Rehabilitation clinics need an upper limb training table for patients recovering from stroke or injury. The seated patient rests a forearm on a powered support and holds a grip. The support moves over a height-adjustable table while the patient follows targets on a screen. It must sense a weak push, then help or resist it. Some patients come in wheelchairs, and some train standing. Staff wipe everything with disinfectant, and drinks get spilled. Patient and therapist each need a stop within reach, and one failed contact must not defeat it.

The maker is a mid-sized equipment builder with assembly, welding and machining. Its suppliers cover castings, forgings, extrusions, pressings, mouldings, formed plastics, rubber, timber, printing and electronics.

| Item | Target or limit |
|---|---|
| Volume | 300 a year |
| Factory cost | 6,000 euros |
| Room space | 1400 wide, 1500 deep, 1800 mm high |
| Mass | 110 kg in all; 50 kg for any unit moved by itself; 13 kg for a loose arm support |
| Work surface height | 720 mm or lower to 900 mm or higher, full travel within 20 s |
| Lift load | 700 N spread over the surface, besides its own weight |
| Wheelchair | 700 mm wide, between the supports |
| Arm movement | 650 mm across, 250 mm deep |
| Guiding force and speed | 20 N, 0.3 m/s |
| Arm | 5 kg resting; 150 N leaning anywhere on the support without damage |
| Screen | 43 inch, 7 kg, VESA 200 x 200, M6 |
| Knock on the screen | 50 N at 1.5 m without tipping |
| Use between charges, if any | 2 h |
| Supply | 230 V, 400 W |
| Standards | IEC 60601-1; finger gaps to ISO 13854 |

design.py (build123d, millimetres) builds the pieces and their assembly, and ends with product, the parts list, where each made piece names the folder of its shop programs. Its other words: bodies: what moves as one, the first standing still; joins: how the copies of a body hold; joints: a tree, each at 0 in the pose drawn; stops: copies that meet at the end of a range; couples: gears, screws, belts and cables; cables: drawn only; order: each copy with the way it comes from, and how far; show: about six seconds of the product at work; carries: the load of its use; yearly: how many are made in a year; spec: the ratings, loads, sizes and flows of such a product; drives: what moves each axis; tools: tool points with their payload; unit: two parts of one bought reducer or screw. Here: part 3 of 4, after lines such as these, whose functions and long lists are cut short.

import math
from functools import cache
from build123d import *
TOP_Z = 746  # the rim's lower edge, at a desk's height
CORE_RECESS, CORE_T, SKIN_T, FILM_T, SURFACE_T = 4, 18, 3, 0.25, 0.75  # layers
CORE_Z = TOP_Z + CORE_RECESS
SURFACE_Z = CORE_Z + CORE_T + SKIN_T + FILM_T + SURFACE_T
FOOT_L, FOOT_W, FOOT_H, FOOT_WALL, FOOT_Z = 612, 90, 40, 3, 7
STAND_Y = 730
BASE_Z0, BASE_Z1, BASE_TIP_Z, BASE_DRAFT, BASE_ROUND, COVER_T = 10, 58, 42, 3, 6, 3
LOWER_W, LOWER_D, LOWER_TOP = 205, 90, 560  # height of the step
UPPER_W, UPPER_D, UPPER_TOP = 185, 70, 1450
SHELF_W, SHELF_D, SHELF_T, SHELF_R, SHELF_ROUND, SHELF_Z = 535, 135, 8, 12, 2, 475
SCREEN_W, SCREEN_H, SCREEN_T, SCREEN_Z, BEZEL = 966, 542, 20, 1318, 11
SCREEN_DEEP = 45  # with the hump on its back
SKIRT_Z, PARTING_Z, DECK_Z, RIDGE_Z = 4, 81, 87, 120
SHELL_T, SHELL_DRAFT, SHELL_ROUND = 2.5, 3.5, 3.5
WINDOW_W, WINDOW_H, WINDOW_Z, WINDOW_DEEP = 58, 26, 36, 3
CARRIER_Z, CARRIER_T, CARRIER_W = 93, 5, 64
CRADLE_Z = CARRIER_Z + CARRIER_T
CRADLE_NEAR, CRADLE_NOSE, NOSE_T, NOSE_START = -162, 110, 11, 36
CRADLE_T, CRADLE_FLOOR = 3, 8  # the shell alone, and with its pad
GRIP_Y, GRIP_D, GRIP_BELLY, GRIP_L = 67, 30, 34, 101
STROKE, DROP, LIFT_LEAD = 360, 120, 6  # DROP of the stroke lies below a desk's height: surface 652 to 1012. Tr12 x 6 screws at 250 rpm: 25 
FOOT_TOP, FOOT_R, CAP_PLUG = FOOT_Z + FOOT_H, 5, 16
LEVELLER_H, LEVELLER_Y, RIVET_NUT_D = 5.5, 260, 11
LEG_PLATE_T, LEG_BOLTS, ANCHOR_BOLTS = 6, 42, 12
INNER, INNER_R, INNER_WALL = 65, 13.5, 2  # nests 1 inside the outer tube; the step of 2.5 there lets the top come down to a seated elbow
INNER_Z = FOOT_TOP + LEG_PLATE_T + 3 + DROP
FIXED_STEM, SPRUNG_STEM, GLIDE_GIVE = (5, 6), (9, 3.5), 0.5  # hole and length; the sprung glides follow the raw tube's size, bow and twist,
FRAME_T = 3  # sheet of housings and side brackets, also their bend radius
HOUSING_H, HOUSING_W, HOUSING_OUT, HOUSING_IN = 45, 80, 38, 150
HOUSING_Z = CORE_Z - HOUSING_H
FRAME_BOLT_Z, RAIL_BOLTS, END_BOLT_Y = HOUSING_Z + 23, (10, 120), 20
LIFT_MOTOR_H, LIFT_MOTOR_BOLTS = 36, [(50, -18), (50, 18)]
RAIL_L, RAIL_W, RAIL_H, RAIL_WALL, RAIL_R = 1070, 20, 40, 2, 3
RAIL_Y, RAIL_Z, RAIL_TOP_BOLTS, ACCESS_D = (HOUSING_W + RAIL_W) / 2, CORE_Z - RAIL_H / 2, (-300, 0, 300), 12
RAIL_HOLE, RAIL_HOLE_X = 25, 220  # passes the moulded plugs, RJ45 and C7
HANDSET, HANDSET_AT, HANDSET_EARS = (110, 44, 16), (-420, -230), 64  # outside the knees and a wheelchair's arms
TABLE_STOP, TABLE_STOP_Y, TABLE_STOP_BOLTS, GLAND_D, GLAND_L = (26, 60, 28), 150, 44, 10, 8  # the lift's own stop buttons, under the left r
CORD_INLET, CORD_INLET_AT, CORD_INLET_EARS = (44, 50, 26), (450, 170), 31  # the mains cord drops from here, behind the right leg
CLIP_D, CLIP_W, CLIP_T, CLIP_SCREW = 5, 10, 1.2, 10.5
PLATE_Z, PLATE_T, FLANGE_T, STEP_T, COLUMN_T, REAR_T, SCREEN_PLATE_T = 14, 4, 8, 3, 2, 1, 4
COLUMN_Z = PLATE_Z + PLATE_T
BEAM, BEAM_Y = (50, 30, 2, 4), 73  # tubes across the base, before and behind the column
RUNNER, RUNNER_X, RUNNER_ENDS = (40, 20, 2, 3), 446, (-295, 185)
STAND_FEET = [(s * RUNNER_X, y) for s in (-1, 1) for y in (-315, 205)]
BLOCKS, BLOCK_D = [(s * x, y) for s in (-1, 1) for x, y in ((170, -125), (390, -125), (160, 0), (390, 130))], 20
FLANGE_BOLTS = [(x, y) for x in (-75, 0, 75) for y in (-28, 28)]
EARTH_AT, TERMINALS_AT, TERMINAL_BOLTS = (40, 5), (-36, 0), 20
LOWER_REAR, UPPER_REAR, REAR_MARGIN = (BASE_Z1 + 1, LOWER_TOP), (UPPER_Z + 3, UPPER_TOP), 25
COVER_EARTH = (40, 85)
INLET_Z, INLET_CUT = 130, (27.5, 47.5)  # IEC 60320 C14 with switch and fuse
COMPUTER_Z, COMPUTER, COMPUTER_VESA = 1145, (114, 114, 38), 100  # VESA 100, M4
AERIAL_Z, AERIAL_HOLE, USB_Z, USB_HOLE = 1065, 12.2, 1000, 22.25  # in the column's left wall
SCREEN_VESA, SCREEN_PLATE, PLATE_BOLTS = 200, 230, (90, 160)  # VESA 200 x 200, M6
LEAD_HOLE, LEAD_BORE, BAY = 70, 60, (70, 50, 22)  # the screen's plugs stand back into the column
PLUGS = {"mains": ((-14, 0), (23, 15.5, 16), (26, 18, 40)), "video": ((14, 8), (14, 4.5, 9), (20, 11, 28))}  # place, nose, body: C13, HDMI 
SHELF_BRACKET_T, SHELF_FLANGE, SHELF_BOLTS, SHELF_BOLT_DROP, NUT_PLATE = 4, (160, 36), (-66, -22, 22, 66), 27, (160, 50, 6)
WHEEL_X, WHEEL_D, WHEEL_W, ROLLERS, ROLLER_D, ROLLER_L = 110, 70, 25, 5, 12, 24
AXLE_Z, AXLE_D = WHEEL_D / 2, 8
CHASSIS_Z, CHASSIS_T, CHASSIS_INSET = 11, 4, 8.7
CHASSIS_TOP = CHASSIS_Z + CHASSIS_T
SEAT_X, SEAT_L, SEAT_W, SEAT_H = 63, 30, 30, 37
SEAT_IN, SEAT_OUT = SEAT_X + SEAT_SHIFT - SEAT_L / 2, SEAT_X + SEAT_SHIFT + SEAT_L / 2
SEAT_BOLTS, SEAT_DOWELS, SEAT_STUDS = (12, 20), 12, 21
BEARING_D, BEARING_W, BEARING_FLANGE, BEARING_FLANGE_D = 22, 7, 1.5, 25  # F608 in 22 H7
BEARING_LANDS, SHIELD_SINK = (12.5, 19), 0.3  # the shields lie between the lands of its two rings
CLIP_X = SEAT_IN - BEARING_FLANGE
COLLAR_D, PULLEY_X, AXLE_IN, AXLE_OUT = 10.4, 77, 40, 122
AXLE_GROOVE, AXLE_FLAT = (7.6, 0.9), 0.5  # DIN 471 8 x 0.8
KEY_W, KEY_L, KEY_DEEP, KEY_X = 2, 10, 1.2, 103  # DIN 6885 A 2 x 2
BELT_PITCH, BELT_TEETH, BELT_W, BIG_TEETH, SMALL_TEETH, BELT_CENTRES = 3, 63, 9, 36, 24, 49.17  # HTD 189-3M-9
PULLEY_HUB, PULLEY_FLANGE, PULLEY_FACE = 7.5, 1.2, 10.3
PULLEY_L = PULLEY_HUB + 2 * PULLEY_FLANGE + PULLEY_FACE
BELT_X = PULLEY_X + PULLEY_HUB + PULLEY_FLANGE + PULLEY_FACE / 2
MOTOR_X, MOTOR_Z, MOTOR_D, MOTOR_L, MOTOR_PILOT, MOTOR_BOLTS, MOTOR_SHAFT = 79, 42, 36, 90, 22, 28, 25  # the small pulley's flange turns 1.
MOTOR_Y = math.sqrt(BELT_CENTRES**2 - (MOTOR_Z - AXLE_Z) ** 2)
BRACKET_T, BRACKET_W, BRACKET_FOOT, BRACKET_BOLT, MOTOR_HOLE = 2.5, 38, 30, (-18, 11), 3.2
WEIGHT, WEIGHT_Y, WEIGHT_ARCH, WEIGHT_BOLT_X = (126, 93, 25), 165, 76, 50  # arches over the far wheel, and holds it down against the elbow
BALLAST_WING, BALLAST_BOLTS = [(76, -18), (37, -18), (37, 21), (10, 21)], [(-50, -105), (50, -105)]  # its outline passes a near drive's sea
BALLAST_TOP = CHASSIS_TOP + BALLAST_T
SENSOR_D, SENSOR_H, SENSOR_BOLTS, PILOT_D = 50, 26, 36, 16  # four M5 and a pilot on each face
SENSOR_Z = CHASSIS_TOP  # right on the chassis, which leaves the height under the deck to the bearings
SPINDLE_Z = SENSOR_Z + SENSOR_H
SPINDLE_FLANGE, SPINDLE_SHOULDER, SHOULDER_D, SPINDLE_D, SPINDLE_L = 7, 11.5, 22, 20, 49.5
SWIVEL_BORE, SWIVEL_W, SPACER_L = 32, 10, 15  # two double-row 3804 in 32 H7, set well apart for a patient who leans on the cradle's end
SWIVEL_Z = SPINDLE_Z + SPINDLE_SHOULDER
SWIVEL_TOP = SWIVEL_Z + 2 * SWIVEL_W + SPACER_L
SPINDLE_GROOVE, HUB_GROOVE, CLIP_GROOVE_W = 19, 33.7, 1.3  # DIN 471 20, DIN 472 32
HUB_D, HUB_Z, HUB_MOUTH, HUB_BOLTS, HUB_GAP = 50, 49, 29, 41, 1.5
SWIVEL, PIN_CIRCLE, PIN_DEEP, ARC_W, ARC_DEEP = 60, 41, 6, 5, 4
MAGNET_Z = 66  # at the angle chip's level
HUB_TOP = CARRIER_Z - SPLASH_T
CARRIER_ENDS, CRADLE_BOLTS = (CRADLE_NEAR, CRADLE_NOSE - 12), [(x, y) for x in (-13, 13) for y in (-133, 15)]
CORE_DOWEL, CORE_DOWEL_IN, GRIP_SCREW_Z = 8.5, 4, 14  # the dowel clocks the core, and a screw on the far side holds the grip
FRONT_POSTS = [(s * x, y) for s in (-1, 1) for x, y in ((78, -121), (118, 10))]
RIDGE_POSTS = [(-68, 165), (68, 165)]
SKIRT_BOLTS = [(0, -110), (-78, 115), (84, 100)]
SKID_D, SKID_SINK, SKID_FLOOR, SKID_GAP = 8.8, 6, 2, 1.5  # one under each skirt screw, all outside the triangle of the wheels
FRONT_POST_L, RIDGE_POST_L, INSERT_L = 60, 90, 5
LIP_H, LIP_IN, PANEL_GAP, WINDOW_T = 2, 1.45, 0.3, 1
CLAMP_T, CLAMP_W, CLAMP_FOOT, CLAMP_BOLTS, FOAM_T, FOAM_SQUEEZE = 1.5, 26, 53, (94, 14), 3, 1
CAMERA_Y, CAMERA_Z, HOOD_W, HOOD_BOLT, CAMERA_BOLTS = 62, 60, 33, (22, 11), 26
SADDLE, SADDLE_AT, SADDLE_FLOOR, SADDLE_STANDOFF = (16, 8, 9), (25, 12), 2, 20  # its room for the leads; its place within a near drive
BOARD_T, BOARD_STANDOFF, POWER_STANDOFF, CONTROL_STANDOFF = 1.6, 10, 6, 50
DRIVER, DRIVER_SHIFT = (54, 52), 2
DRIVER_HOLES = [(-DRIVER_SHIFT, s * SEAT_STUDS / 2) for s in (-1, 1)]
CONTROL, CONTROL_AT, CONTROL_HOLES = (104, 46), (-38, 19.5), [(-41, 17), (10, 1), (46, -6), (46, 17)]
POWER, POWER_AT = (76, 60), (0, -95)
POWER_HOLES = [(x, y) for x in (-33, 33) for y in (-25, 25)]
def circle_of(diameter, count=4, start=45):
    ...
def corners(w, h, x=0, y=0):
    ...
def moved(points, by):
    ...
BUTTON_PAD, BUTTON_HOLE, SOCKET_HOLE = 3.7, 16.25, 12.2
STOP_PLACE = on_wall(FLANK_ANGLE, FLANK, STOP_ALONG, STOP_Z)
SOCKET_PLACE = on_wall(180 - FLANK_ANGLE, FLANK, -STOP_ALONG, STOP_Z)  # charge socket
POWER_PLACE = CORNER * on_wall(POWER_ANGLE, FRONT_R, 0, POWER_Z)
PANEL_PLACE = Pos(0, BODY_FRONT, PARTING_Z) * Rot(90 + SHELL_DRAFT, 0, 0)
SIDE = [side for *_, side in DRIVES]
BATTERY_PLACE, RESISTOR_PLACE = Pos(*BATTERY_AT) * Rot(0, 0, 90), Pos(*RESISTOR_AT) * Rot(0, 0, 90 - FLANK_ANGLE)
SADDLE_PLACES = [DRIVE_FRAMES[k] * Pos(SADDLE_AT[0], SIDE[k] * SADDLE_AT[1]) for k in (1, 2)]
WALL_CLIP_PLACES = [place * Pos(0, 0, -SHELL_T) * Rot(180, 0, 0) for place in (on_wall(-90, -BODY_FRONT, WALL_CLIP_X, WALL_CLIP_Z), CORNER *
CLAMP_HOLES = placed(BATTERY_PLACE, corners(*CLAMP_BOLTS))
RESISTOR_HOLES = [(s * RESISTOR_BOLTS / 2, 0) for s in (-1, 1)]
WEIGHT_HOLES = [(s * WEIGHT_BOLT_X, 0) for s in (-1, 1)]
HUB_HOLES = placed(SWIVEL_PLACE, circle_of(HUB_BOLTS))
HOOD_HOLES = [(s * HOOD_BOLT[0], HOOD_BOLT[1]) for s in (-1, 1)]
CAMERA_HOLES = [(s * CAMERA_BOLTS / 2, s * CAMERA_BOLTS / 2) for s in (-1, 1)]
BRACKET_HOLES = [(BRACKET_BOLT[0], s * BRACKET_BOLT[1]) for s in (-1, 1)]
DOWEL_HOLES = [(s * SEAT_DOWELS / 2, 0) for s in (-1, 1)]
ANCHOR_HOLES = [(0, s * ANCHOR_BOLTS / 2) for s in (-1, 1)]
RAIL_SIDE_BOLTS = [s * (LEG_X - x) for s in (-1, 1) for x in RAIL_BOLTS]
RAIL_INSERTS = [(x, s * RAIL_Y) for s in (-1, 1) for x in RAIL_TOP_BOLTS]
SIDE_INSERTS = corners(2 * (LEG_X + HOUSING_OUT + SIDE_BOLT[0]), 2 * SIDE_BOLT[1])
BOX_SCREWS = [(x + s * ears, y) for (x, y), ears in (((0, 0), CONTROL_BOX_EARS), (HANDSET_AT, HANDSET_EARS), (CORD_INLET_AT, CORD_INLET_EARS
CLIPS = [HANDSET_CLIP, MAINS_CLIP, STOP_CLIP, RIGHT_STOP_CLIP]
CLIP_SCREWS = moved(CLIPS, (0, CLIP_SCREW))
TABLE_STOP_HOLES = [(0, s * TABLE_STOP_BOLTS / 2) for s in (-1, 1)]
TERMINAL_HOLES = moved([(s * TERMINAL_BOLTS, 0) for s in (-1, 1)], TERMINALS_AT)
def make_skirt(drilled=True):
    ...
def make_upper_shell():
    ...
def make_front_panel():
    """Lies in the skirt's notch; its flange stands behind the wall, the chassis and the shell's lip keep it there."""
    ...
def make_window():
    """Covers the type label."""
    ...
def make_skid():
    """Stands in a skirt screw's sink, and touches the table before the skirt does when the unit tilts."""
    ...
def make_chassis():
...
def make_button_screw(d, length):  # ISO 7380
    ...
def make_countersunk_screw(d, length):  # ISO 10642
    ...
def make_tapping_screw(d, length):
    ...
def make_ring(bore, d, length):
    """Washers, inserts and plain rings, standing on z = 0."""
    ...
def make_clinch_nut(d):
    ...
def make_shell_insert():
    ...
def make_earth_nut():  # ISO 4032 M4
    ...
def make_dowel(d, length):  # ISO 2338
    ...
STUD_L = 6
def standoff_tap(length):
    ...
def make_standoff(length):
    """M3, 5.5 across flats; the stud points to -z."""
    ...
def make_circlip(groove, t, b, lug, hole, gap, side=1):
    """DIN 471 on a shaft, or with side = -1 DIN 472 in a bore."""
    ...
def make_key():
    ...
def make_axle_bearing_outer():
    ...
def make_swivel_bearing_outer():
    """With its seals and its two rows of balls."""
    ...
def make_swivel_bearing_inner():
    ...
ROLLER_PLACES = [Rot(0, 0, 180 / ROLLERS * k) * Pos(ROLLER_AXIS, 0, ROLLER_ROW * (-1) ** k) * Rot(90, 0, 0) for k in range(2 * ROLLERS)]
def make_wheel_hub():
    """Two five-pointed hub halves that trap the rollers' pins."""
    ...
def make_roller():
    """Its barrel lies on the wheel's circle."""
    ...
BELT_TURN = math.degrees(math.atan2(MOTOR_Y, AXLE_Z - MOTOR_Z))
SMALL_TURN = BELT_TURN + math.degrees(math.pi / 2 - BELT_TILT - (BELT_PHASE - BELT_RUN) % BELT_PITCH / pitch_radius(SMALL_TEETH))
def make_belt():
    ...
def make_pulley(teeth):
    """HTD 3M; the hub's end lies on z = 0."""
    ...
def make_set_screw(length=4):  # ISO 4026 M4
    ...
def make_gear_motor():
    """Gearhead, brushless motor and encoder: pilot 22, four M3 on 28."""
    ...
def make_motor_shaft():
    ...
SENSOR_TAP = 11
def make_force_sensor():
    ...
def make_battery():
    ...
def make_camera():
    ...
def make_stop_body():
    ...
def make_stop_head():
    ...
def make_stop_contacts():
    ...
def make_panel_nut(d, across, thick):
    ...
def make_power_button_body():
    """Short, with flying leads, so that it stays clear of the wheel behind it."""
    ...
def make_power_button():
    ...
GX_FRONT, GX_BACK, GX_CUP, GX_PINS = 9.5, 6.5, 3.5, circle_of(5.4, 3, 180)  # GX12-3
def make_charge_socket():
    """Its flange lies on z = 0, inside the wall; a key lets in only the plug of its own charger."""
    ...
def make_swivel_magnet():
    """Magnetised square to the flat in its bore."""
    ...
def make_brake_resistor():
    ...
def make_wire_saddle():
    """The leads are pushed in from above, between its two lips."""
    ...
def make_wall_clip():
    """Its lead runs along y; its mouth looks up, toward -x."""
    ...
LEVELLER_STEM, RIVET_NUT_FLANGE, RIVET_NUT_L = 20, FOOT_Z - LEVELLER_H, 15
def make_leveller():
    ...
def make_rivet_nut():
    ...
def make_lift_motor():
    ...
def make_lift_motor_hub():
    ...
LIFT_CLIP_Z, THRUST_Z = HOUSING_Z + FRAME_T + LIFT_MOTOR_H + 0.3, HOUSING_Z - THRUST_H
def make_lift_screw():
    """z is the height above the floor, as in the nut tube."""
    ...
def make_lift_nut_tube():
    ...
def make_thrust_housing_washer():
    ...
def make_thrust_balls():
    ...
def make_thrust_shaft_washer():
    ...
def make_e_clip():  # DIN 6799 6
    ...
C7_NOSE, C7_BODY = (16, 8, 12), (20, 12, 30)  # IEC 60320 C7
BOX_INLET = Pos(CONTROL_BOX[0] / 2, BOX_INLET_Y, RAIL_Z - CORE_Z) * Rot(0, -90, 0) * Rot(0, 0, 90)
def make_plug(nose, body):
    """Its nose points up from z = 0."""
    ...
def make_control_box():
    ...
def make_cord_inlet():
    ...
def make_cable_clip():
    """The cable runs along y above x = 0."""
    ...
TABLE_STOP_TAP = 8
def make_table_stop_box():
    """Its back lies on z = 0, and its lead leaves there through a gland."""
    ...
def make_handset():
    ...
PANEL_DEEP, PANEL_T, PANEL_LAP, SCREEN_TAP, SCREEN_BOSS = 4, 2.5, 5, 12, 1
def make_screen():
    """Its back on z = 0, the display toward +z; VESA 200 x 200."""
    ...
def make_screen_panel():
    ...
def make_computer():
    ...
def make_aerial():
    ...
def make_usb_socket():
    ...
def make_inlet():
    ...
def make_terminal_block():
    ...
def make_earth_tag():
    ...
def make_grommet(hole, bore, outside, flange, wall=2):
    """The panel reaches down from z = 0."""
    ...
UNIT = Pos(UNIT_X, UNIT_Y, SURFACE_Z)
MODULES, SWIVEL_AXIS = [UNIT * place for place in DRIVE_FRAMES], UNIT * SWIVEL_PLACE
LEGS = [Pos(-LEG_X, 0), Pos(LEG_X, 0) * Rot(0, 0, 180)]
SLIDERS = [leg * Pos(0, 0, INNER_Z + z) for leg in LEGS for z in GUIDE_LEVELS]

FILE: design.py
FIXED_GLIDES, SPRUNG_GLIDES = [[slider * side * Pos(spot) for slider in SLIDERS for side in sides for spot in GLIDE_SPOTS] for sides in (FIXED_SIDES, SPRUNG_SIDES)]
STAND = Pos(0, STAND_Y)
FLIP, TO_FRONT, TO_BACK, OUTWARD = Rot(180, 0, 0), Rot(90, 0, 0), Rot(90, 0, 0) * Rot(0, 180, 0), Rot(0, 90, 0)
AXLES = [m * Pos(0, 0, AXLE_Z) * OUTWARD * Rot(0, 0, 180) for m in MODULES]
WHEELS = [a * Pos(0, 0, WHEEL_X) * Rot(0, 0, 180) for a in AXLES]
ALL_ROLLERS = [wheel * place for wheel in WHEELS for place in ROLLER_PLACES]
MOTORS = [m * Pos(MOTOR_X, side * MOTOR_Y, MOTOR_Z) * OUTWARD for m, side in zip(MODULES, SIDE)]
SHAFTS = [m * Rot(0, 0, side * (SMALL_TURN + 75)) for m, side in zip(MOTORS, SIDE)]  # 75 degrees are five teeth
FACING = [Rot(0, 0, 90 - 90 * side) for side in SIDE]  # belt and driver are turned toward the motor's side
BIG_PULLEYS = [a * Pos(0, 0, PULLEY_X) for a in AXLES]
SMALL_PULLEYS = [s * Pos(0, 0, PULLEY_X + PULLEY_HUB + PULLEY_L - MOTOR_X) * FLIP for s in SHAFTS]
SEATS = [m * Pos(SEAT_X, 0, CHASSIS_TOP) for m in MODULES]
BRACKETS = [m * Pos(MOTOR_X, side * MOTOR_Y, CHASSIS_TOP) for m, side in zip(MODULES, SIDE)]
AXLE_BEARINGS = [a * end for a in AXLES for end in (Pos(0, 0, SEAT_IN), Pos(0, 0, SEAT_OUT) * FLIP)]
SWIVEL_BEARINGS = [SWIVEL_AXIS * Pos(0, 0, z) for z in (SWIVEL_Z, SWIVEL_TOP - SWIVEL_W)]
DRIVER_Z, CONTROL_Z, POWER_BOARD_Z = CHASSIS_TOP + SEAT_H + BOARD_STANDOFF, CHASSIS_TOP + CONTROL_STANDOFF, BALLAST_TOP + POWER_STANDOFF
DRIVER_PLACES = [m * Pos(SEAT_X, 0, DRIVER_Z) * facing * Pos(DRIVER_SHIFT, 0) for m, facing in zip(MODULES, FACING)]
CONTROL_PLACE, POWER_BOARD_PLACE = UNIT * Pos(*CONTROL_AT, CONTROL_Z), UNIT * Pos(*POWER_AT, POWER_BOARD_Z)
POST_TOPS = [UNIT * Pos(x, y, CHASSIS_TOP + length) for posts, length in ((FRONT_POSTS, FRONT_POST_L), (RIDGE_POSTS, RIDGE_POST_L)) for x, y in posts]
BUTTON, PACK, BRAKE = UNIT * POWER_PLACE, UNIT * BATTERY_PLACE, UNIT * RESISTOR_PLACE * Pos(0, 0, CHASSIS_TOP)
SADDLES, WALL_CLIPS = [UNIT * place * Pos(0, 0, BALLAST_TOP + SADDLE_STANDOFF) for place in SADDLE_PLACES], [UNIT * place for place in WALL_CLIP_PLACES]
CHARGE_SOCKET = UNIT * SOCKET_PLACE * Pos(0, 0, -SHELL_T)
RAILS = [Rot(0, 0, a) * Pos(0, RAIL_Y, RAIL_Z) for a in (0, 180)]
SIDES = [leg * Rot(0, 0, 180) * Pos(HOUSING_OUT, 0, CORE_Z) for leg in LEGS]
TABLE_STOP_PLACES = [side * Pos(FRAME_T, TABLE_STOP_Y, FRAME_BOLT_Z - CORE_Z) * OUTWARD for side in SIDES]
LOWER_BACK, UPPER_BACK = STAND * Pos(0, LOWER_D / 2) * TO_BACK, STAND * Pos(0, UPPER_D / 2) * TO_BACK
UPPER_FRONT = STAND * Pos(0, -UPPER_D / 2) * TO_FRONT
SCREEN_PLACE = UPPER_FRONT * Pos(0, SCREEN_Z, SCREEN_PLATE_T)
AERIAL, USB = [STAND * Pos(-UPPER_W / 2, 0, z) * Rot(0, -90, 0) for z in (AERIAL_Z, USB_Z)]
SCREEN_PLUGS = {name: SCREEN_PLACE * Pos(*place, BAY[2]) for name, (place, *_) in PLUGS.items()}
HOUSING_NUTS = [leg * Pos(0, 0, FRAME_BOLT_Z) * place for leg in LEGS for s in (-1, 1)
                for place in (*[Pos(x, s * (HOUSING_W / 2 - FRAME_T)) * Rot(s * 90, 0, 0) for x in RAIL_BOLTS], Pos(FRAME_T - HOUSING_OUT, s * END_BOLT_Y) * OUTWARD)]
LOWER_FRONT, COVER_STUD = STAND * Pos(0, -LOWER_D / 2) * TO_FRONT, LOWER_BACK * Pos(*COVER_EARTH)
TABLE_FEET = [leg * Pos(0, s * LEVELLER_Y) for leg in LEGS for s in (-1, 1)]


def at(places, points, z, turn=Location()):
    """Places for parts at points of one place or several."""
    return [p * Pos(x, y, z) * turn for p in (places if isinstance(places, list) else [places]) for x, y in points]


def copies(piece, places):
    return [place * piece for place in places]


if __name__ == "__main__":
    origin, centre = Location(), [(0, 0)]
    assembly = Compound(children=[
        *copies(make_foot(), at(LEGS, centre, FOOT_Z + FOOT_H / 2)),  # Foot
        *copies(make_foot_sleeve(), at(LEGS, corners(LEG_BOLTS, LEG_BOLTS), FOOT_Z)),  # Foot sleeve
        *copies(make_foot_cap(), [leg * Rot(0, 0, a) * Pos(0, -FOOT_TUBE_L / 2, FOOT_Z + FOOT_H / 2) * TO_FRONT for leg in LEGS for a in (0, 180)]),  # Foot cap
        *copies(make_rivet_nut(), at(TABLE_FEET, centre, FOOT_Z) + at(STAND, STAND_FEET, PLATE_Z)),  # Rivet nut
        *copies(make_leveller(), TABLE_FEET + at(STAND, STAND_FEET, 0)),  # Leveller
        *copies(make_leg_plate(), at(LEGS, centre, FOOT_TOP)),  # Leg plate
        *copies(make_outer_leg(), at(LEGS, centre, FOOT_TOP + LEG_PLATE_T)),  # Outer leg
        *copies(make_button_screw(6, 50), at(LEGS, corners(LEG_BOLTS, LEG_BOLTS), FOOT_Z, FLIP)),  # Foot screw
        *copies(make_lift_nut_tube(), LEGS),  # Lift nut tube
        *copies(make_cap_screw(4, 16), at(LEGS, ANCHOR_HOLES, FOOT_TOP, FLIP)),  # Anchor screw
        *copies(make_lift_screw(), LEGS),  # Lift screw
        *copies(make_thrust_shaft_washer(), at(LEGS, centre, HOUSING_Z, FLIP)),  # Thrust bearing washer
        *copies(make_thrust_balls(), at(LEGS, centre, HOUSING_Z, FLIP)),  # Thrust bearing balls
        *copies(make_thrust_housing_washer(), at(LEGS, centre, HOUSING_Z, FLIP)),  # Thrust bearing seat
        *copies(make_e_clip(), at(LEGS, centre, LIFT_CLIP_Z)),  # Lift screw clip
        *copies(make_inner_leg(), at(LEGS, centre, INNER_Z)),  # Inner leg
        *copies(make_leg_slider(), SLIDERS),  # Leg slider
        *copies(make_fixed_glide(), at(FIXED_GLIDES, centre, INNER / 2)),  # Fixed glide
        *copies(make_sprung_glide(), at(SPRUNG_GLIDES, centre, SLIDER_FACE + GLIDE_GIVE)),  # Sprung glide
        *copies(make_glide_spring(), at(SPRUNG_GLIDES, centre, SLIDER_FACE - SPRING_POCKET)),  # Glide spring
        *copies(make_motor_housing(), at(LEGS, centre, HOUSING_Z)),  # Motor housing
        *copies(make_clinch_nut(6), HOUSING_NUTS),  # Housing nut
        *copies(make_lift_motor(), at(LEGS, centre, HOUSING_Z + FRAME_T)),  # Lift motor
        *copies(make_lift_motor_hub(), at(LEGS, centre, HOUSING_Z + FRAME_T)),  # Lift motor hub
        *copies(make_button_screw(4, 10), at(LEGS, LIFT_MOTOR_BOLTS, HOUSING_Z, FLIP)),  # Lift motor screw
        *copies(make_rail(), RAILS),  # Rail
        *copies(make_grommet(RAIL_HOLE, 19, 29, 2), [rail * Pos(RAIL_HOLE_X, s * RAIL_W / 2) * Rot(-s * 90, 0, 0) for rail in RAILS for s in (-1, 1)]),  # Rail grommet
        *copies(make_button_screw(6, 10), at([r * TO_BACK for r in RAILS], [(x, RAIL_BOLT_Z) for x in RAIL_SIDE_BOLTS], RAIL_WALL - RAIL_W / 2)),  # Rail screw
        *copies(make_side_bracket(), SIDES),  # Side bracket
        *copies(make_button_screw(6, 10), [side * Pos(FRAME_T, s * END_BOLT_Y, FRAME_BOLT_Z - CORE_Z) * OUTWARD for side in SIDES for s in (-1, 1)]),  # Side bracket screw
        Pos(0, 0, CORE_Z) * make_top_core(),  # Top core-1
        Pos(0, 0, TOP_Z) * make_top_skin(),  # Top skin-1
        Pos(0, 0, SURFACE_Z - SURFACE_T - FILM_T) * make_code_film(),  # Code film-1
        Pos(0, 0, SURFACE_Z - SURFACE_T) * make_running_surface(),  # Running surface-1
        *copies(make_ring(6, 12, 13), at(origin, RAIL_INSERTS + SIDE_INSERTS, CORE_Z)),  # Top insert
        *copies(make_button_screw(6, 16), at(origin, RAIL_INSERTS, CORE_Z - RAIL_WALL, FLIP) + at(origin, SIDE_INSERTS, CORE_Z - FRAME_T, FLIP)),  # Top screw
        Pos(0, 0, CORE_Z) * make_control_box(),  # Control box-1
        Pos(*HANDSET_AT, CORE_Z) * make_handset(),  # Handset-1
        *copies(make_table_stop_box(), TABLE_STOP_PLACES),  # Table stop box
        *copies(make_stop_head(), at(TABLE_STOP_PLACES, centre, TABLE_STOP[2])),  # Table stop head
        *copies(make_button_screw(4, 10), at(TABLE_STOP_PLACES, TABLE_STOP_HOLES, -FRAME_T, FLIP)),  # Table stop screw
        Pos(*CORD_INLET_AT, CORE_Z) * make_cord_inlet(),  # Cord inlet-1
        Pos(0, 0, CORE_Z) * BOX_INLET * make_plug(C7_NOSE, C7_BODY),  # Box plug-1
        *copies(make_tapping_screw(4.2, 16), at(origin, BOX_SCREWS, CORE_Z - 3, FLIP)),  # Box screw
        *copies(make_cable_clip(), at(origin, CLIPS, CORE_Z, Rot(0, 0, 90) * FLIP)),  # Cable clip
        *copies(make_tapping_screw(4.2, 16), at(origin, CLIP_SCREWS, CORE_Z - 2 * CLIP_T - 0.2, FLIP)),  # Clip screw

        STAND * Pos(0, 0, PLATE_Z) * make_base_plate(),  # Base plate-1
        *copies(make_base_beam(), at(STAND, [(0, -BEAM_Y), (0, BEAM_Y)], COLUMN_Z + BEAM[1] / 2)),  # Base beam
        *copies(make_base_runner(), at(STAND, [(-RUNNER_X, 0), (RUNNER_X, 0)], COLUMN_Z + RUNNER[1] / 2)),  # Base runner
        STAND * Pos(0, 0, BASE_Z0) * make_base_cover(),  # Base cover-1
        *copies(make_cover_block(), at(STAND, BLOCKS, COLUMN_Z)),  # Cover block
        *copies(make_tapping_screw(4.2, 16), at(STAND, BLOCKS, PLATE_Z, FLIP)),  # Cover screw
        STAND * Pos(0, 0, COLUMN_Z) * make_column_flange(),  # Column flange-1
        STAND * make_lower_column(),  # Lower column-1
        STAND * Pos(0, 0, LOWER_TOP) * make_step_plate(),  # Step plate-1
        STAND * make_upper_column(),  # Upper column-1
        STAND * Pos(0, 0, UPPER_TOP) * make_column_cap(),  # Column cap-1
        *copies(make_button_screw(8, 12), at(STAND, FLANGE_BOLTS, PLATE_Z, FLIP)),  # Column screw
        STAND * Pos(*TERMINALS_AT, COLUMN_Z + FLANGE_T) * make_terminal_block(),  # Terminal block-1
        *copies(make_cap_screw(3, 10), at(STAND, TERMINAL_HOLES, COLUMN_Z + FLANGE_T + 3)),  # Terminal screw
        *copies(make_earth_tag(), [STAND * Pos(*EARTH_AT, COLUMN_Z + FLANGE_T), COVER_STUD * FLIP]),  # Earth tag
        *copies(make_button_screw(4, 8), [STAND * Pos(*EARTH_AT, COLUMN_Z + FLANGE_T + 1.3), COVER_STUD * Pos(0, 0, REAR_T)]),  # Earth screw
        *copies(make_ring(4.3, 8, 0.5), [STAND * Pos(*EARTH_AT, COLUMN_Z + FLANGE_T + 0.8), COVER_STUD * Pos(0, 0, -0.8) * FLIP]),  # Earth washer
        COVER_STUD * Pos(0, 0, -1.3) * FLIP * make_earth_nut(),  # Earth nut-1
        *copies(make_clinch_nut(4), at(LOWER_BACK, rear_bolts(LOWER_REAR), -COLUMN_T, FLIP) + at(UPPER_BACK, rear_bolts(UPPER_REAR), -COLUMN_T, FLIP)),  # Column nut
        LOWER_FRONT * Pos(0, SHELF_Z - SHELF_BOLT_DROP, -COLUMN_T) * FLIP * make_nut_plate(),  # Nut plate-1
        UPPER_FRONT * Pos(0, COMPUTER_Z, -COLUMN_T) * FLIP * make_computer(),  # Computer-1
        *copies(make_button_screw(4, 8), at(UPPER_FRONT, corners(COMPUTER_VESA, COMPUTER_VESA, y=COMPUTER_Z), 0)),  # Computer screw
        AERIAL * make_aerial(),  # Aerial-1
        AERIAL * Pos(0, 0, -COLUMN_T) * make_panel_nut(12, 17, 4),  # Aerial nut-1
        USB * make_usb_socket(),  # USB socket-1
        USB * Pos(0, 0, -COLUMN_T) * make_panel_nut(22, 26, 4),  # USB socket nut-1
        UPPER_FRONT * Pos(0, SCREEN_Z) * make_grommet(LEAD_HOLE, LEAD_BORE, LEAD_HOLE + 6, 2),  # Grommet-1
        UPPER_FRONT * Pos(0, SCREEN_Z) * make_screen_plate(),  # Screen plate-1
        *copies(make_button_screw(4, 6), at(UPPER_FRONT, corners(*PLATE_BOLTS, y=SCREEN_Z), -COLUMN_T, FLIP)),  # Screen plate screw
        SCREEN_PLACE * make_screen(),  # Screen-1
        SCREEN_PLACE * Pos(0, 0, SCREEN_DEEP - PANEL_DEEP) * make_screen_panel(),  # Screen panel-1
        *copies(make_cap_screw(6, 12), at(SCREEN_PLACE, corners(SCREEN_VESA, SCREEN_VESA), -SCREEN_PLATE_T, FLIP)),  # Screen screw
        SCREEN_PLUGS["mains"] * make_plug(*PLUGS["mains"][1:]),  # Mains plug-1
        SCREEN_PLUGS["video"] * make_plug(*PLUGS["video"][1:]),  # Video plug-1
        LOWER_BACK * make_lower_cover(),  # Lower cover-1
        UPPER_BACK * make_upper_cover(),  # Upper cover-1
        LOWER_BACK * Pos(0, INLET_Z, REAR_T) * make_inlet(),  # Mains inlet-1
        *copies(make_button_screw(4, 6), at(LOWER_BACK, rear_bolts(LOWER_REAR), REAR_T) + at(UPPER_BACK, rear_bolts(UPPER_REAR), REAR_T)),  # Rear cover screw
        STAND * Pos(0, -LOWER_D / 2, SHELF_Z) * make_shelf(),  # Shelf-1
        STAND * Pos(0, -LOWER_D / 2, SHELF_Z - SHELF_T) * make_shelf_bracket(),  # Shelf bracket-1
        *copies(make_button_screw(5, 12), at(LOWER_FRONT, SHELF_HOLES, SHELF_BRACKET_T)),  # Shelf screw

        UNIT * Pos(0, 0, CHASSIS_Z) * make_chassis(),  # Chassis-1
        *copies(make_wheel_seat(), SEATS),  # Wheel seat
        *copies(make_dowel(3, 8), at(SEATS, DOWEL_HOLES, -3.5)),  # Seat dowel
        *copies(make_cap_screw(4, 12), at(SEATS, corners(*SEAT_BOLTS), -CHASSIS_T, FLIP)),  # Seat screw
        *copies(make_axle_bearing_outer(), AXLE_BEARINGS),  # Axle bearing outer ring
        *copies(make_ring(AXLE_D, BEARING_LANDS[0], BEARING_W), at(AXLE_BEARINGS, centre, -BEARING_FLANGE)),  # Axle bearing inner ring
        *copies(make_axle(), AXLES),  # Axle
        *copies(make_circlip(AXLE_GROOVE[0], 0.8, 1.5, 3.2, 1.2, 1.8), at(AXLES, centre, CLIP_X - 0.8)),  # Axle circlip
        *copies(make_pulley(BIG_TEETH), BIG_PULLEYS),  # Wheel pulley
        *copies(make_key(), [a * Pos(AXLE_D / 2 - KEY_DEEP, 0, KEY_X) * OUTWARD for a in AXLES]),  # Wheel key
        *copies(make_wheel_hub(), WHEELS),  # Wheel hub
        *copies(make_roller(), ALL_ROLLERS),  # Roller
        *copies(make_ring(4.3, 12, 1), at(WHEELS, centre, WHEEL_W / 2)),  # Wheel washer
        *copies(make_button_screw(4, 10), at(WHEELS, centre, WHEEL_W / 2 + 1)),  # Wheel screw
        *copies(make_motor_bracket(), BRACKETS),  # Motor bracket
        *copies(make_ring(4.3, 9, 0.8), at(BRACKETS, BRACKET_HOLES, -CHASSIS_T, FLIP)),  # Bracket washer
        *copies(make_clinch_nut(4), at(BRACKETS, BRACKET_HOLES, BRACKET_T)),  # Bracket nut
        *copies(make_button_screw(4, 10), at(BRACKETS, BRACKET_HOLES, -CHASSIS_T - 0.8, FLIP)),  # Bracket screw
        *copies(make_gear_motor(), MOTORS),  # Gear motor
        *copies(make_motor_shaft(), SHAFTS),  # Motor shaft
        *copies(make_button_screw(3, 8), at(MOTORS, circle_of(MOTOR_BOLTS), BRACKET_T)),  # Motor screw
        *copies(make_pulley(SMALL_TEETH), SMALL_PULLEYS),  # Motor pulley
        *copies(make_set_screw(), [p * Pos(AXLE_D / 2 - AXLE_FLAT + 4, 0, PULLEY_HUB / 2) * OUTWARD for p in BIG_PULLEYS + SMALL_PULLEYS]),  # Set screw
        *copies(make_belt(), [m * Pos(BELT_X, 0, AXLE_Z) * facing * OUTWARD * Rot(0, 0, BELT_TURN) for m, facing in zip(MODULES, FACING)]),  # Belt
        UNIT * Pos(0, WEIGHT_Y + WEIGHT[2] / 2, CHASSIS_TOP) * TO_FRONT * make_counterweight(),  # Counterweight-1
        UNIT * Pos(0, 0, CHASSIS_TOP) * make_ballast(),  # Ballast-1
        *copies(make_button_screw(6, 16), at(UNIT, moved(WEIGHT_HOLES, (0, WEIGHT_Y)) + BALLAST_BOLTS, CHASSIS_Z, FLIP)),  # Weight screw

        SWIVEL_AXIS * Pos(0, 0, SENSOR_Z) * make_force_sensor(),  # Force sensor-1
        *copies(make_button_screw(5, 12), at(SWIVEL_AXIS, circle_of(SENSOR_BOLTS), CHASSIS_Z, FLIP) + at(SWIVEL_AXIS, circle_of(SENSOR_BOLTS), SPINDLE_Z + SPINDLE_FLANGE - SPINDLE_SINK)),  # Sensor screw
        SWIVEL_AXIS * Pos(0, 0, SPINDLE_Z) * make_spindle(),  # Spindle-1
        SWIVEL_AXIS * Pos(0, PIN_CIRCLE / 2, SPINDLE_Z + SPINDLE_FLANGE - PIN_DEEP) * make_dowel(4, 10),  # Stop pin-1
        *copies(make_swivel_bearing_inner(), SWIVEL_BEARINGS),  # Swivel bearing inner ring
        *copies(make_swivel_bearing_outer(), SWIVEL_BEARINGS),  # Swivel bearing outer ring
        SWIVEL_AXIS * Pos(0, 0, SWIVEL_Z + SWIVEL_W) * make_bearing_spacer(),  # Bearing spacer-1
        SWIVEL_AXIS * Pos(0, 0, HUB_Z) * make_swivel_hub(),  # Swivel hub-1
        SWIVEL_AXIS * Pos(0, 0, MAGNET_Z) * make_swivel_magnet(),  # Swivel magnet-1
        SWIVEL_AXIS * Pos(0, 0, SWIVEL_Z - 1.2) * make_circlip(HUB_GROOVE, 1.2, 3.2, 5.4, 2.5, 6.6, -1),  # Hub circlip-1
        SWIVEL_AXIS * Pos(0, 0, SWIVEL_TOP) * make_circlip(SPINDLE_GROOVE, 1.2, 2.6, 4, 2, 3.6),  # Spindle circlip-1

        PACK * Pos(0, 0, CHASSIS_TOP) * make_battery_tray(),  # Battery tray-1
        PACK * Pos(0, 0, BATTERY_Z) * make_battery(),  # Battery-1
        PACK * Pos(0, 0, BATTERY_Z + CLAMP_H - FOAM_T) * make_battery_foam(),  # Battery foam-1
        PACK * Pos(0, 0, BATTERY_Z) * make_battery_clamp(),  # Battery clamp-1

        *copies(make_cap_screw(3, 8), at(UNIT, CLAMP_HOLES, BATTERY_Z + CLAMP_T)),  # Clamp screw
        BRAKE * make_brake_resistor(),  # Brake resistor-1
        *copies(make_button_screw(3, 6), at(BRAKE, RESISTOR_HOLES, 2)),  # Resistor screw
        *copies(make_standoff(SADDLE_STANDOFF), at(SADDLES, centre, -SADDLE_STANDOFF)),  # Saddle standoff
        *copies(make_wire_saddle(), SADDLES),  # Wire saddle
        *copies(make_button_screw(3, 6), at(SADDLES, centre, SADDLE_FLOOR)),  # Saddle screw
        *copies(make_wall_clip(), WALL_CLIPS),  # Wall clip
        UNIT * Pos(0, CAMERA_Y, CHASSIS_TOP) * make_camera_hood(),  # Camera hood-1
        *copies(make_cap_screw(3, 8), at(UNIT * Pos(0, CAMERA_Y), HOOD_HOLES, CHASSIS_TOP + HOOD_FOOT)),  # Hood screw
        UNIT * Pos(0, CAMERA_Y, CAMERA_Z) * make_camera(),  # Camera-1
        *copies(make_tapping_screw(2.2, 6.5), at(UNIT * Pos(0, CAMERA_Y), CAMERA_HOLES, CAMERA_Z + BOARD_T)),  # Camera screw
        *copies(make_standoff(BOARD_STANDOFF), at(DRIVER_PLACES, DRIVER_HOLES, -BOARD_STANDOFF)),  # Short standoff
        *copies(make_standoff(POWER_STANDOFF), at(POWER_BOARD_PLACE, POWER_HOLES, -POWER_STANDOFF)),  # Low standoff
        *copies(make_standoff(CONTROL_STANDOFF), at(CONTROL_PLACE, CONTROL_HOLES, -CONTROL_STANDOFF)),  # Long standoff
        *copies(make_driver_board(), DRIVER_PLACES),  # Driver board
        POWER_BOARD_PLACE * make_power_board(),  # Power board-1
        CONTROL_PLACE * make_control_board(),  # Control board-1
        *copies(make_button_screw(3, 6), at(DRIVER_PLACES, DRIVER_HOLES, BOARD_T) + at(POWER_BOARD_PLACE, POWER_HOLES, BOARD_T) + at(CONTROL_PLACE, CONTROL_HOLES, BOARD_T)),  # Board screw

        UNIT * make_skirt(),  # Skirt-1
        *copies(make_skid(), at(UNIT, SKIRT_BOLTS, SKID_GAP)),  # Skid
        *copies(make_cap_screw(3, 8), at(UNIT, SKIRT_BOLTS, CHASSIS_Z - SHELL_T - SKID_FLOOR, FLIP)),  # Skirt screw
        UNIT * PANEL_PLACE * make_front_panel(),  # Front panel-1
        UNIT * PANEL_PLACE * Pos(0, WINDOW_Z - PARTING_Z, -WINDOW_DEEP - WINDOW_T) * make_window(),  # Window-1
        UNIT * STOP_PLACE * make_stop_body(),  # Stop button body-1
        UNIT * STOP_PLACE * make_stop_head(),  # Stop button head-1
        UNIT * STOP_PLACE * Pos(0, 0, -SHELL_T) * make_panel_nut(16, 19, 4),  # Stop button nut-1
        UNIT * STOP_PLACE * make_stop_contacts(),  # Stop button contacts-1
        BUTTON * make_power_button_body(),  # Power button body-1
        BUTTON * make_power_button(),  # Power button-1
        BUTTON * Pos(0, 0, -BUTTON_PAD) * make_panel_nut(16, 18, 3),  # Power button nut-1
        CHARGE_SOCKET * make_charge_socket(),  # Charge socket-1
        UNIT * SOCKET_PLACE * Pos(0, 0, 2) * make_panel_nut(12, 14, 2),  # Charge socket nut-1
        UNIT * make_upper_shell(),  # Upper shell-1
        *copies(make_shell_insert(), [p * FLIP for p in POST_TOPS]),  # Shell insert
        *copies(make_standoff(FRONT_POST_L), [p * FLIP for p in POST_TOPS[:4]]),  # Front post
        *copies(make_standoff(RIDGE_POST_L), [p * FLIP for p in POST_TOPS[4:]]),  # Ridge post
        *copies(make_cap_screw(3, 12), at(UNIT, FRONT_POSTS + RIDGE_POSTS, CHASSIS_Z - SHELL_T, FLIP)),  # Post screw

        SWIVEL_AXIS * Pos(0, 0, HUB_TOP) * make_splash_cap(),  # Splash cap-1
        UNIT * Pos(0, 0, CARRIER_Z) * make_carrier(),  # Carrier-1
        *copies(make_countersunk_screw(4, 16), at(UNIT, HUB_HOLES, CRADLE_Z)),  # Carrier screw
        UNIT * Pos(0, GRIP_Y, CRADLE_Z) * make_grip_core(),  # Grip core-1
        UNIT * Pos(0, GRIP_Y + CORE_DOWEL, CRADLE_Z - CORE_DOWEL_IN) * make_dowel(3, 8),  # Core dowel-1
        UNIT * Pos(0, GRIP_Y, CARRIER_Z) * FLIP * make_countersunk_screw(6, 20),  # Grip screw-1
        UNIT * Pos(0, 0, CRADLE_Z) * make_cradle(),  # Cradle-1
        *copies(make_countersunk_screw(4, 8), at(UNIT, CRADLE_BOLTS, CRADLE_Z + CRADLE_T)),  # Cradle screw
        UNIT * Pos(0, 0, CRADLE_Z) * make_pad(),  # Pad-1
        UNIT * Pos(0, GRIP_Y, CRADLE_Z + NOSE_T) * make_grip(),  # Grip-1
        UNIT * Pos(0, GRIP_Y + GRIP_SCREW_SEAT, CRADLE_Z + NOSE_T + GRIP_SCREW_Z) * TO_BACK * make_countersunk_screw(4, 12),  # Sleeve screw-1
    ])


# ======== Product
def n(name, first, last=None):
    """Names of copies: the first so many, or from first to last."""
    return [f"{name}-{k}" for k in (range(first, last + 1) if last else range(1, first + 1))]


def of(name, k, each):
    """The copies that belong to the k-th leg or wheel drive."""
    return n(name, (k - 1) * each + 1, k * each)


def made(name, material, finish, **more):
    return {name: {"folder": name.lower().replace(" ", "_"), "material": material, "finish": finish, **more}}


def bought(name, what, material=None, finish=None, grams=None, **more):
    return {name: {"bought": what, **({"material": material, "finish": finish, "grams": grams} if material else {}), **more}}


def tapped(d, points, z0, z1, male=False, pitch=None):
    pitch = pitch or {3: 0.5, 4: 0.7, 5: 0.8, 6: 1, 8: 1.25}[d]
    return [{"male": male, "d": d, "pitch": pitch, "from": [x, y, z0], "to": [x, y, z1]} for x, y in points]


def standoff(name, length):
    threads = tapped(3, [(0, 0)], 0, -STUD_L, True) + tapped(3, [(0, 0)], length, length - standoff_tap(length))
    return bought(name, f"hexagon standoff M3 x {length}, male and female", "nickel brass", "nickel", round(0.22 * length, 1), threads=threads)


def point(place, x=0, y=0, z=0):
    return [round(v, 3) for v in (place * Pos(x, y, z)).position]


def way(place, x=0, y=0, z=1):
    return [round(v, 5) for v in (place * Pos(x, y, z)).position - place.position]


def put(names, direction=None, travel=40, **more):
    return {"put": [names] if isinstance(names, str) else names, **({"from": direction, "travel": travel} if direction else {}), **more}


def group(name, *steps):
    return {"group": name, "steps": list(steps)}


ABOVE, BELOW, BEFORE, BEHIND = [0, 0, 1], [0, 0, -1], [0, -1, 0], [0, 1, 0]
STEEL, SHEET, ALUMINIUM, ACETAL, PAINT, PLASTIC, DARK = "mild steel S235", "steel DC01", "aluminium 6061-T6", "acetal (POM)", "white paint", "white plastic", "#3c3e42 plastic"
WHEEL = "omni wheel 70 x 25, two rows of five rollers, steel boss, bore 8 with keyway"
MOTOR = "brushless planetary gear motor 36 mm, 24 V 30 W, 18:1, 222 rpm, 0.85 N m at 1.5 A, Hall sensors, 1000-line encoder"
LIFT_MOTOR = "worm gear motor for desk legs, 24 V 60 W, 250 rpm, 2.3 N m, self-locking, Hall sensors, hexagon 7"
LIFT_SCREW = f"lead screw Tr12 x 6 with acetal nut in its tube, stroke {STROKE}"
AXLE_BEARING, THRUST_BEARING = "flanged ball bearing F608-ZZ, 8 x 22 x 7", "thrust ball bearing 51100, 10 x 24 x 9"
SWIVEL_BEARING = "double-row angular contact ball bearing 3804-2RS, 20 x 32 x 10, static 4.2 kN"
STOP, SWITCH = "low emergency stop button, M16, head 24, 25 high, twist release, two NC contacts", "short latching push button, M16, square white key, sheathed two-core lead with a PH plug, 3 A"
STOP_STATION = "emergency stop button in a box 60 x 26 x 28, head 24, twist release, two NC contacts, 24 V 3 A, four-core lead with plug"
SOCKET, SCREEN = "keyed charge socket GX12-3, three pins, metal, M12, 125 V 5 A", "43 inch LCD screen without touch, 230 V 70 W, HDMI, VESA 200"
CORD_SET, AERIAL_SET, USB_SET = "locking C18 appliance inlet in a housing, with lead and C7 plug, 250 V 2.5 A", "dome aerial 2.4 GHz, M12, with lead", "USB A panel socket, M22, with lead"
PULLEY_THREAD = [{"male": False, "d": 4, "pitch": 0.7, "from": [AXLE_D / 2, 0, PULLEY_HUB / 2], "to": [8, 0, PULLEY_HUB / 2]}]
MIDDLE = [(0, 0)]
SCREWS = {
    "Foot screw": "ISO7380 M6x50", "Anchor screw": "ISO4762 M4x16", "Lift motor screw": "ISO7380 M4x10", "Rail screw": "ISO7380 M6x10", "Side bracket screw": "ISO7380 M6x10",
    "Top screw": "ISO7380 M6x16", "Box screw": "TAPPING 4.2x16", "Cover screw": "TAPPING 4.2x16", "Column screw": "ISO7380 M8x12", "Terminal screw": "ISO4762 M3x10",
    "Earth screw": "ISO7380 M4x8", "Computer screw": "ISO7380 M4x8", "Screen plate screw": "ISO7380 M4x6", "Screen screw": "ISO4762 M6x12", "Rear cover screw": "ISO7380 M4x6",
    "Shelf screw": "ISO7380 M5x12", "Seat screw": "ISO4762 M4x12", "Wheel screw": "ISO7380 M4x10", "Bracket screw": "ISO7380 M4x10", "Motor screw": "ISO7380 M3x8",
    "Set screw": "ISO4026 M4x4", "Sensor screw": "ISO7380 M5x12", "Clamp screw": "ISO4762 M3x8", "Hood screw": "ISO4762 M3x8",
    "Camera screw": "TAPPING 2.2x6.5", "Board screw": "ISO7380 M3x6", "Skirt screw": "ISO4762 M3x8", "Post screw": "ISO4762 M3x12", "Carrier screw": "ISO10642 M4x16",
    "Grip screw": "ISO10642 M6x20", "Cradle screw": "ISO10642 M4x8", "Seat dowel": "ISO2338 3x8", "Bracket washer": "ISO7089 M4",
    "Lift screw clip": "DIN6799 6", "Shell insert": "INSERT M3x5", "Earth nut": "ISO4032 M4",
    "Housing nut": "CLINCH M6", "Column nut": "CLINCH M4", "Bracket nut": "CLINCH M4", "Table stop screw": "ISO7380 M4x10", "Clip screw": "TAPPING 4.2x16",
    "Weight screw": "ISO7380 M6x16", "Resistor screw": "ISO7380 M3x6", "Saddle screw": "ISO7380 M3x6", "Core dowel": "ISO2338 3x8", "Sleeve screw": "ISO10642 M4x12",
}
PIECES = {
    **made("Foot", STEEL, PAINT), **made("Foot cap", "ABS", PLASTIC), **made("Leg plate", STEEL, PAINT), **made("Outer leg", STEEL, PAINT), **made("Inner leg", STEEL, PAINT),
    **made("Leg slider", ACETAL, PLASTIC), **made("Fixed glide", ACETAL, PLASTIC), **made("Sprung glide", ACETAL, PLASTIC), **made("Glide spring", "spring steel", "steel"),
    **made("Motor housing", STEEL, PAINT), **made("Rail", STEEL, PAINT), **made("Side bracket", STEEL, PAINT),
    **made("Top core", "plywood", "beech"), **made("Top skin", "ABS", PLASTIC), **made("Running surface", "PC", "clear"), **made("Base beam", STEEL, PAINT), **made("Base runner", STEEL, PAINT),
    **made("Base plate", STEEL, PAINT), **made("Base cover", "ABS", PLASTIC), **made("Cover block", "ABS", PLASTIC), **made("Column flange", STEEL, PAINT),
    **made("Lower column", SHEET, PAINT), **made("Step plate", STEEL, PAINT), **made("Upper column", SHEET, PAINT), **made("Column cap", SHEET, PAINT),
    **made("Screen plate", STEEL, PAINT), **made("Lower cover", SHEET, PAINT), **made("Upper cover", SHEET, PAINT), **made("Shelf", "ABS", PLASTIC),
    **made("Shelf bracket", STEEL, PAINT), **made("Nut plate", STEEL, PAINT), **made("Foot sleeve", STEEL, PAINT), **made("Counterweight", STEEL, "zinc steel"), **made("Battery tray", SHEET, "zinc steel"),
    **made("Chassis", STEEL, "zinc steel"), **made("Ballast", STEEL, "zinc steel"), **made("Wheel seat", ALUMINIUM, "aluminium"), **made("Axle", "steel C45", "blackened steel"), **made("Motor bracket", SHEET, "zinc steel"),
    **made("Spindle", "steel C45", "blackened steel"), **made("Bearing spacer", ALUMINIUM, "aluminium"), **made("Swivel hub", ALUMINIUM, "aluminium"),
    **made("Battery foam", "foam", "black foam"), **made("Battery clamp", SHEET, "zinc steel"), **made("Camera hood", "PA12", "black plastic"),
    **made("Driver board", "FR4", "green"), **made("Power board", "FR4", "green"), **made("Control board", "FR4", "green"),
    **made("Skirt", "PC-ABS", PLASTIC), **made("Upper shell", "PC-ABS", PLASTIC), **made("Front panel", "PA12", PAINT), **made("Window", "PC", "#a9abb0 plastic"),
    **made("Carrier", ALUMINIUM, "aluminium"), **made("Cradle", "PA6-GF30", DARK), **made("Pad", "foam", DARK), **made("Grip core", ALUMINIUM, "aluminium"),
    **made("Grip", "PA12", DARK), **made("Splash cap", ALUMINIUM, "black anodised aluminium"), **made("Skid", ACETAL, PLASTIC),
    **{name: {"bought": size} for name, size in SCREWS.items()},
    **bought("Rivet nut", "rivet nut M8, knurled, flat head, grip 3 to 6", "zinc steel", "zinc steel", 6, threads=tapped(8, MIDDLE, -RIVET_NUT_FLANGE, RIVET_NUT_L)),
    **bought("Leveller", "levelling glide M8 x 20, base 40, 150 kg", "zinc steel", "light grey plastic", 18, threads=tapped(8, MIDDLE, LEVELLER_H, LEVELLER_H + LEVELLER_STEM, True)),
    **bought("Lift nut tube", LIFT_SCREW, "steel", "zinc steel", 345, threads=tapped(4, ANCHOR_HOLES, FOOT_TOP + LEG_PLATE_T, FOOT_TOP + LEG_PLATE_T + 12)),
    **bought("Lift screw", LIFT_SCREW, "steel C45", "steel", 335),
    **{k: v for part, grams in (("washer", 7.6), ("balls", 5), ("seat", 7.4)) for k, v in bought(f"Thrust bearing {part}", THRUST_BEARING, "bearing steel 100Cr6", "ground steel", grams).items()},
    **bought("Lift motor", LIFT_MOTOR, "zinc steel", "dark grey paint", 780, threads=tapped(4, LIFT_MOTOR_BOLTS, 0, 10)), **bought("Lift motor hub", LIFT_MOTOR, "steel", "steel", 50),
    **bought("Top insert", "threaded insert for wood M6 x 13, flush", "zinc alloy", "zinc", 3, threads=tapped(6, MIDDLE, 0, 13) + tapped(12, MIDDLE, 0, 13, True, -3.5)),
    **bought("Code film", "position-code film 1114 x 614, infrared dot pattern on white PET, clear adhesive on both faces", "PET", "#dcdde0 plastic", 235),
    **bought("Control box", "desk control box with C8 mains inlet and power supply, 230 V to 24 V 300 W, two channels in step, "
             "mains draw capped at 240 W, two-channel stop input for two buttons in series, whose relays cut the motors' supply, reverses on collision, fused, class II", "ABS", "black plastic", 600),
    **bought("Handset", "desk handset, hold-to-run up and down keys that lock themselves after 10 s", "ABS", "black plastic", 60),
    **bought("Table stop box", STOP_STATION, "PA6", "yellow plastic", 35, threads=tapped(4, TABLE_STOP_HOLES, 0, TABLE_STOP_TAP)), **bought("Table stop head", STOP_STATION, "PA6", "red plastic", 6),
    **bought("Cord inlet", CORD_SET, "PA6", "black plastic", 45), **bought("Box plug", CORD_SET, "PVC", "black plastic", 12),
    **bought("Cable clip", "nylon P-clip 5 mm, 10 wide, M4, black", "PA6", "black plastic", 0.6, flexible=True),
    **bought("Aerial", AERIAL_SET, "ABS", PLASTIC, 14, threads=tapped(12, MIDDLE, 0, -12, True, 1)), **bought("Aerial nut", AERIAL_SET, "nickel brass", "nickel", 4, threads=tapped(12, MIDDLE, 0, -4, pitch=1)),
    **bought("USB socket", USB_SET, "PA6", PLASTIC, 12, threads=tapped(22, MIDDLE, 0, -22, True, 1)), **bought("USB socket nut", USB_SET, "PA6", "black plastic", 1, threads=tapped(22, MIDDLE, 0, -4, pitch=1)),
    **bought("Mains plug", "moulded plug IEC 60320 C13", "PVC", "black plastic", 25), **bought("Video plug", "moulded plug HDMI A", "PVC", "grey plastic", 9),
    **bought("Terminal block", "covered mains terminal block with cord grip, 3 poles, 250 V 10 A", "PA6", "grey plastic", 24),
    **bought("Earth washer", "serrated lock washer DIN 6798 A 4.3", "spring steel", "zinc steel", 0.1), **bought("Stop pin", "hardened dowel pin ISO 8734 4 x 10", "bearing steel 100Cr6", "ground steel", 1),
    **bought("Earth tag", "ring terminal M4, 2.5 mm2", "copper", "tin", 1),
    **bought("Computer", "fanless mini computer with radio, aerial socket and built-in supply, starts with the mains, 230 V 25 W, VESA 100", "aluminium", "black paint", 650, threads=tapped(4, corners(COMPUTER_VESA, COMPUTER_VESA), 0, 8)),
    **bought("Grommet", "rubber grommet for a 70 mm hole, 70 x 60, 2 mm panel", "rubber", "black rubber", 10, flexible=True),
    **bought("Rail grommet", "slit rubber grommet for a 25 mm hole, 25 x 19, 2 mm panel", "rubber", "black rubber", 2.3, flexible=True),
    **bought("Screen", SCREEN, "ABS", PLASTIC, 4200, threads=tapped(6, corners(SCREEN_VESA, SCREEN_VESA), 0, SCREEN_TAP)), **bought("Screen panel", SCREEN, "glass", "#4f9bdc plastic", 2800),
    **bought("Mains inlet", "IEC appliance inlet with switch, fuse and filter, C14, 10 A, snap-in, 1 mm", "PA6", "black plastic", 55),
    **bought("Axle bearing outer ring", AXLE_BEARING, "bearing steel", "steel", 9.5), **bought("Axle bearing inner ring", AXLE_BEARING, "bearing steel", "steel", 3.5),
    **bought("Swivel bearing outer ring", SWIVEL_BEARING, "bearing steel", "steel", 16), **bought("Swivel bearing inner ring", SWIVEL_BEARING, "bearing steel", "steel", 9),
    **bought("Axle circlip", "shaft circlip DIN 471 8 x 0.8, groove 7.6 x 0.9", "spring steel", "blackened steel", 0.2, flexible=True),
    **bought("Spindle circlip", "shaft circlip DIN 471 20 x 1.2, groove 19 x 1.3", "spring steel", "blackened steel", 1.3, flexible=True),
    **bought("Hub circlip", "bore circlip DIN 472 32 x 1.2, groove 33.7 x 1.3", "spring steel", "blackened steel", 2.2, flexible=True),
    **bought("Wheel pulley", "timing pulley HTD 3M, 36 teeth, 9 mm belt, bore 8", "aluminium 6061", "aluminium", 32, threads=PULLEY_THREAD),
    **bought("Motor pulley", "timing pulley HTD 3M, 24 teeth, 9 mm belt, bore 8", "aluminium 6061", "aluminium", 15, threads=PULLEY_THREAD),
    **bought("Belt", "timing belt round-tooth 3 mm, 9 wide, endless, 189 long, 63 teeth", "rubber", "black rubber", 3.7, flexible=True),
    **bought("Wheel key", "parallel key DIN 6885 A 2 x 2 x 10", "steel C45", "steel", 0.3), **bought("Wheel washer", "large washer ISO 7093 M4", "zinc steel", "zinc steel", 0.8),
    **bought("Wheel hub", WHEEL, "PA6", PLASTIC, 90), **bought("Roller", WHEEL, "TPU", "black rubber", 2.5),
    **bought("Gear motor", MOTOR, "steel", "steel", 440, threads=tapped(3, circle_of(MOTOR_BOLTS), 0, -7)), **bought("Motor shaft", MOTOR, "steel", "steel", 15),
    **bought("Force sensor", "three-axis force sensor 50 x 26, 200 N across, 500 N down, 40 N m, overload stops to three times that, 350 ohm bridges", "stainless steel", "stainless steel", 230,
             threads=tapped(5, circle_of(SENSOR_BOLTS), 0, SENSOR_TAP) + tapped(5, circle_of(SENSOR_BOLTS), SENSOR_H, SENSOR_H - SENSOR_TAP)),
    **bought("Battery", "lithium-ion pack 6S 22.2 V 3 Ah, 10 A, with protection board and thermistor, three leads with a VH plug", "PVC", "blue plastic", 320),
    **bought("Brake resistor", "flat braking resistor in an aluminium case, 80 x 30 x 13, 10 ohm, rated for 40 W, two leads", "aluminium", "aluminium", 55),
    **bought("Wire saddle", "nylon wire saddle 16 x 9, open top, screw mount M3", "PA6", PLASTIC, 0.7), **bought("Wall clip", "self-adhesive nylon cable clip 3 mm, base 12 x 10", "PA6", PLASTIC, 0.2),
    **bought("Swivel magnet", "sintered ring magnet N35, 57 x 49 x 8, magnetised across, flat in the bore, nickel plated", "neodymium", "nickel", 40),
    **bought("Camera", "position-code camera module 32 x 32 with lens and infrared lamps, 5 V 0.6 W", "FR4", "black plastic", 16),
    **bought("Stop button body", STOP, "PA6", "light grey plastic", 5, threads=tapped(16, MIDDLE, -0.5, -9.5, True, 1)), **bought("Stop button head", STOP, "PA6", "red plastic", 6),
    **bought("Stop button nut", STOP, "PA6", "grey plastic", 1.5, threads=tapped(16, MIDDLE, 0, -4, pitch=1)), **bought("Stop button contacts", STOP, "PA6", "grey plastic", 5),
    **bought("Power button body", SWITCH, "PA6", PLASTIC, 6, threads=tapped(16, MIDDLE, 0, -12, True, 1)), **bought("Power button", SWITCH, "PC", PLASTIC, 2),
    **bought("Power button nut", SWITCH, "nickel brass", "nickel", 2.4, threads=tapped(16, MIDDLE, 0, -3, pitch=1)),
    **bought("Charge socket", SOCKET, "nickel brass", "nickel", 6, threads=tapped(12, MIDDLE, 0, GX_FRONT, True, 1)),
    **bought("Charge socket nut", SOCKET, "nickel brass", "nickel", 1, threads=tapped(12, MIDDLE, 0, -2, pitch=1)),
    **standoff("Short standoff", BOARD_STANDOFF), **standoff("Long standoff", CONTROL_STANDOFF), **standoff("Front post", FRONT_POST_L), **standoff("Ridge post", RIDGE_POST_L),
    **standoff("Low standoff", POWER_STANDOFF), **standoff("Saddle standoff", SADDLE_STANDOFF),
}

LEG_NUMBERS, DRIVE_NUMBERS = (1, 2), (1, 2, 3)
BODIES = {
    "floor": [],
    "table": [*n("Inner leg", 2), *n("Leg slider", 4), *n("Fixed glide", 16), *n("Sprung glide", 16), *n("Glide spring", 16),
              *n("Motor housing", 2), *n("Lift motor", 2), *n("Lift motor screw", 4), *n("Thrust bearing seat", 2), *n("Rail", 2), *n("Rail screw", 8),
              *n("Housing nut", 12), *n("Rail grommet", 4), *n("Side bracket", 2), *n("Side bracket screw", 4), "Top core-1", "Top skin-1", "Code film-1", "Running surface-1", *n("Top insert", 10), *n("Top screw", 10),
              "Control box-1", "Handset-1", *n("Table stop box", 2), *n("Table stop screw", 4), "Cord inlet-1", "Box plug-1", *n("Box screw", 6), *n("Cable clip", 4), *n("Clip screw", 4)],
    **{f"lift screw {k}": [f"{name}-{k}" for name in ("Lift screw", "Thrust bearing washer", "Lift motor hub", "Lift screw clip")] for k in LEG_NUMBERS},
    **{f"ball cage {k}": [f"Thrust bearing balls-{k}"] for k in LEG_NUMBERS},
    "unit": ["Chassis-1", *n("Wheel seat", 3), *n("Seat dowel", 6), *n("Seat screw", 12), *n("Axle bearing outer ring", 6), *n("Motor bracket", 3), *n("Bracket washer", 6), *n("Bracket screw", 6),
             *n("Bracket nut", 6), *n("Gear motor", 3), *n("Motor screw", 12), *n("Belt", 3), "Force sensor-1", *n("Sensor screw", 8), "Spindle-1", "Stop pin-1",
             *n("Swivel bearing inner ring", 2), "Spindle circlip-1", "Battery tray-1", "Battery-1", "Battery foam-1", "Battery clamp-1", *n("Clamp screw", 4), "Camera hood-1", *n("Hood screw", 2), "Camera-1",
             *n("Camera screw", 2), *n("Short standoff", 6), *n("Low standoff", 4), *n("Long standoff", 4), *n("Driver board", 3), "Power board-1", "Control board-1", *n("Board screw", 14), "Skirt-1", *n("Skid", 3), *n("Skirt screw", 3),
             "Front panel-1", "Window-1", "Stop button body-1", "Stop button nut-1", "Stop button contacts-1", "Power button body-1", "Power button nut-1", "Charge socket-1", "Charge socket nut-1",
             "Upper shell-1", *n("Shell insert", 6), *n("Front post", 4), *n("Ridge post", 2), *n("Post screw", 6), "Counterweight-1", "Ballast-1", *n("Weight screw", 4), "Brake resistor-1", *n("Resistor screw", 2),
             *n("Saddle standoff", 2), *n("Wire saddle", 2), *n("Saddle screw", 2), *n("Wall clip", 2)],
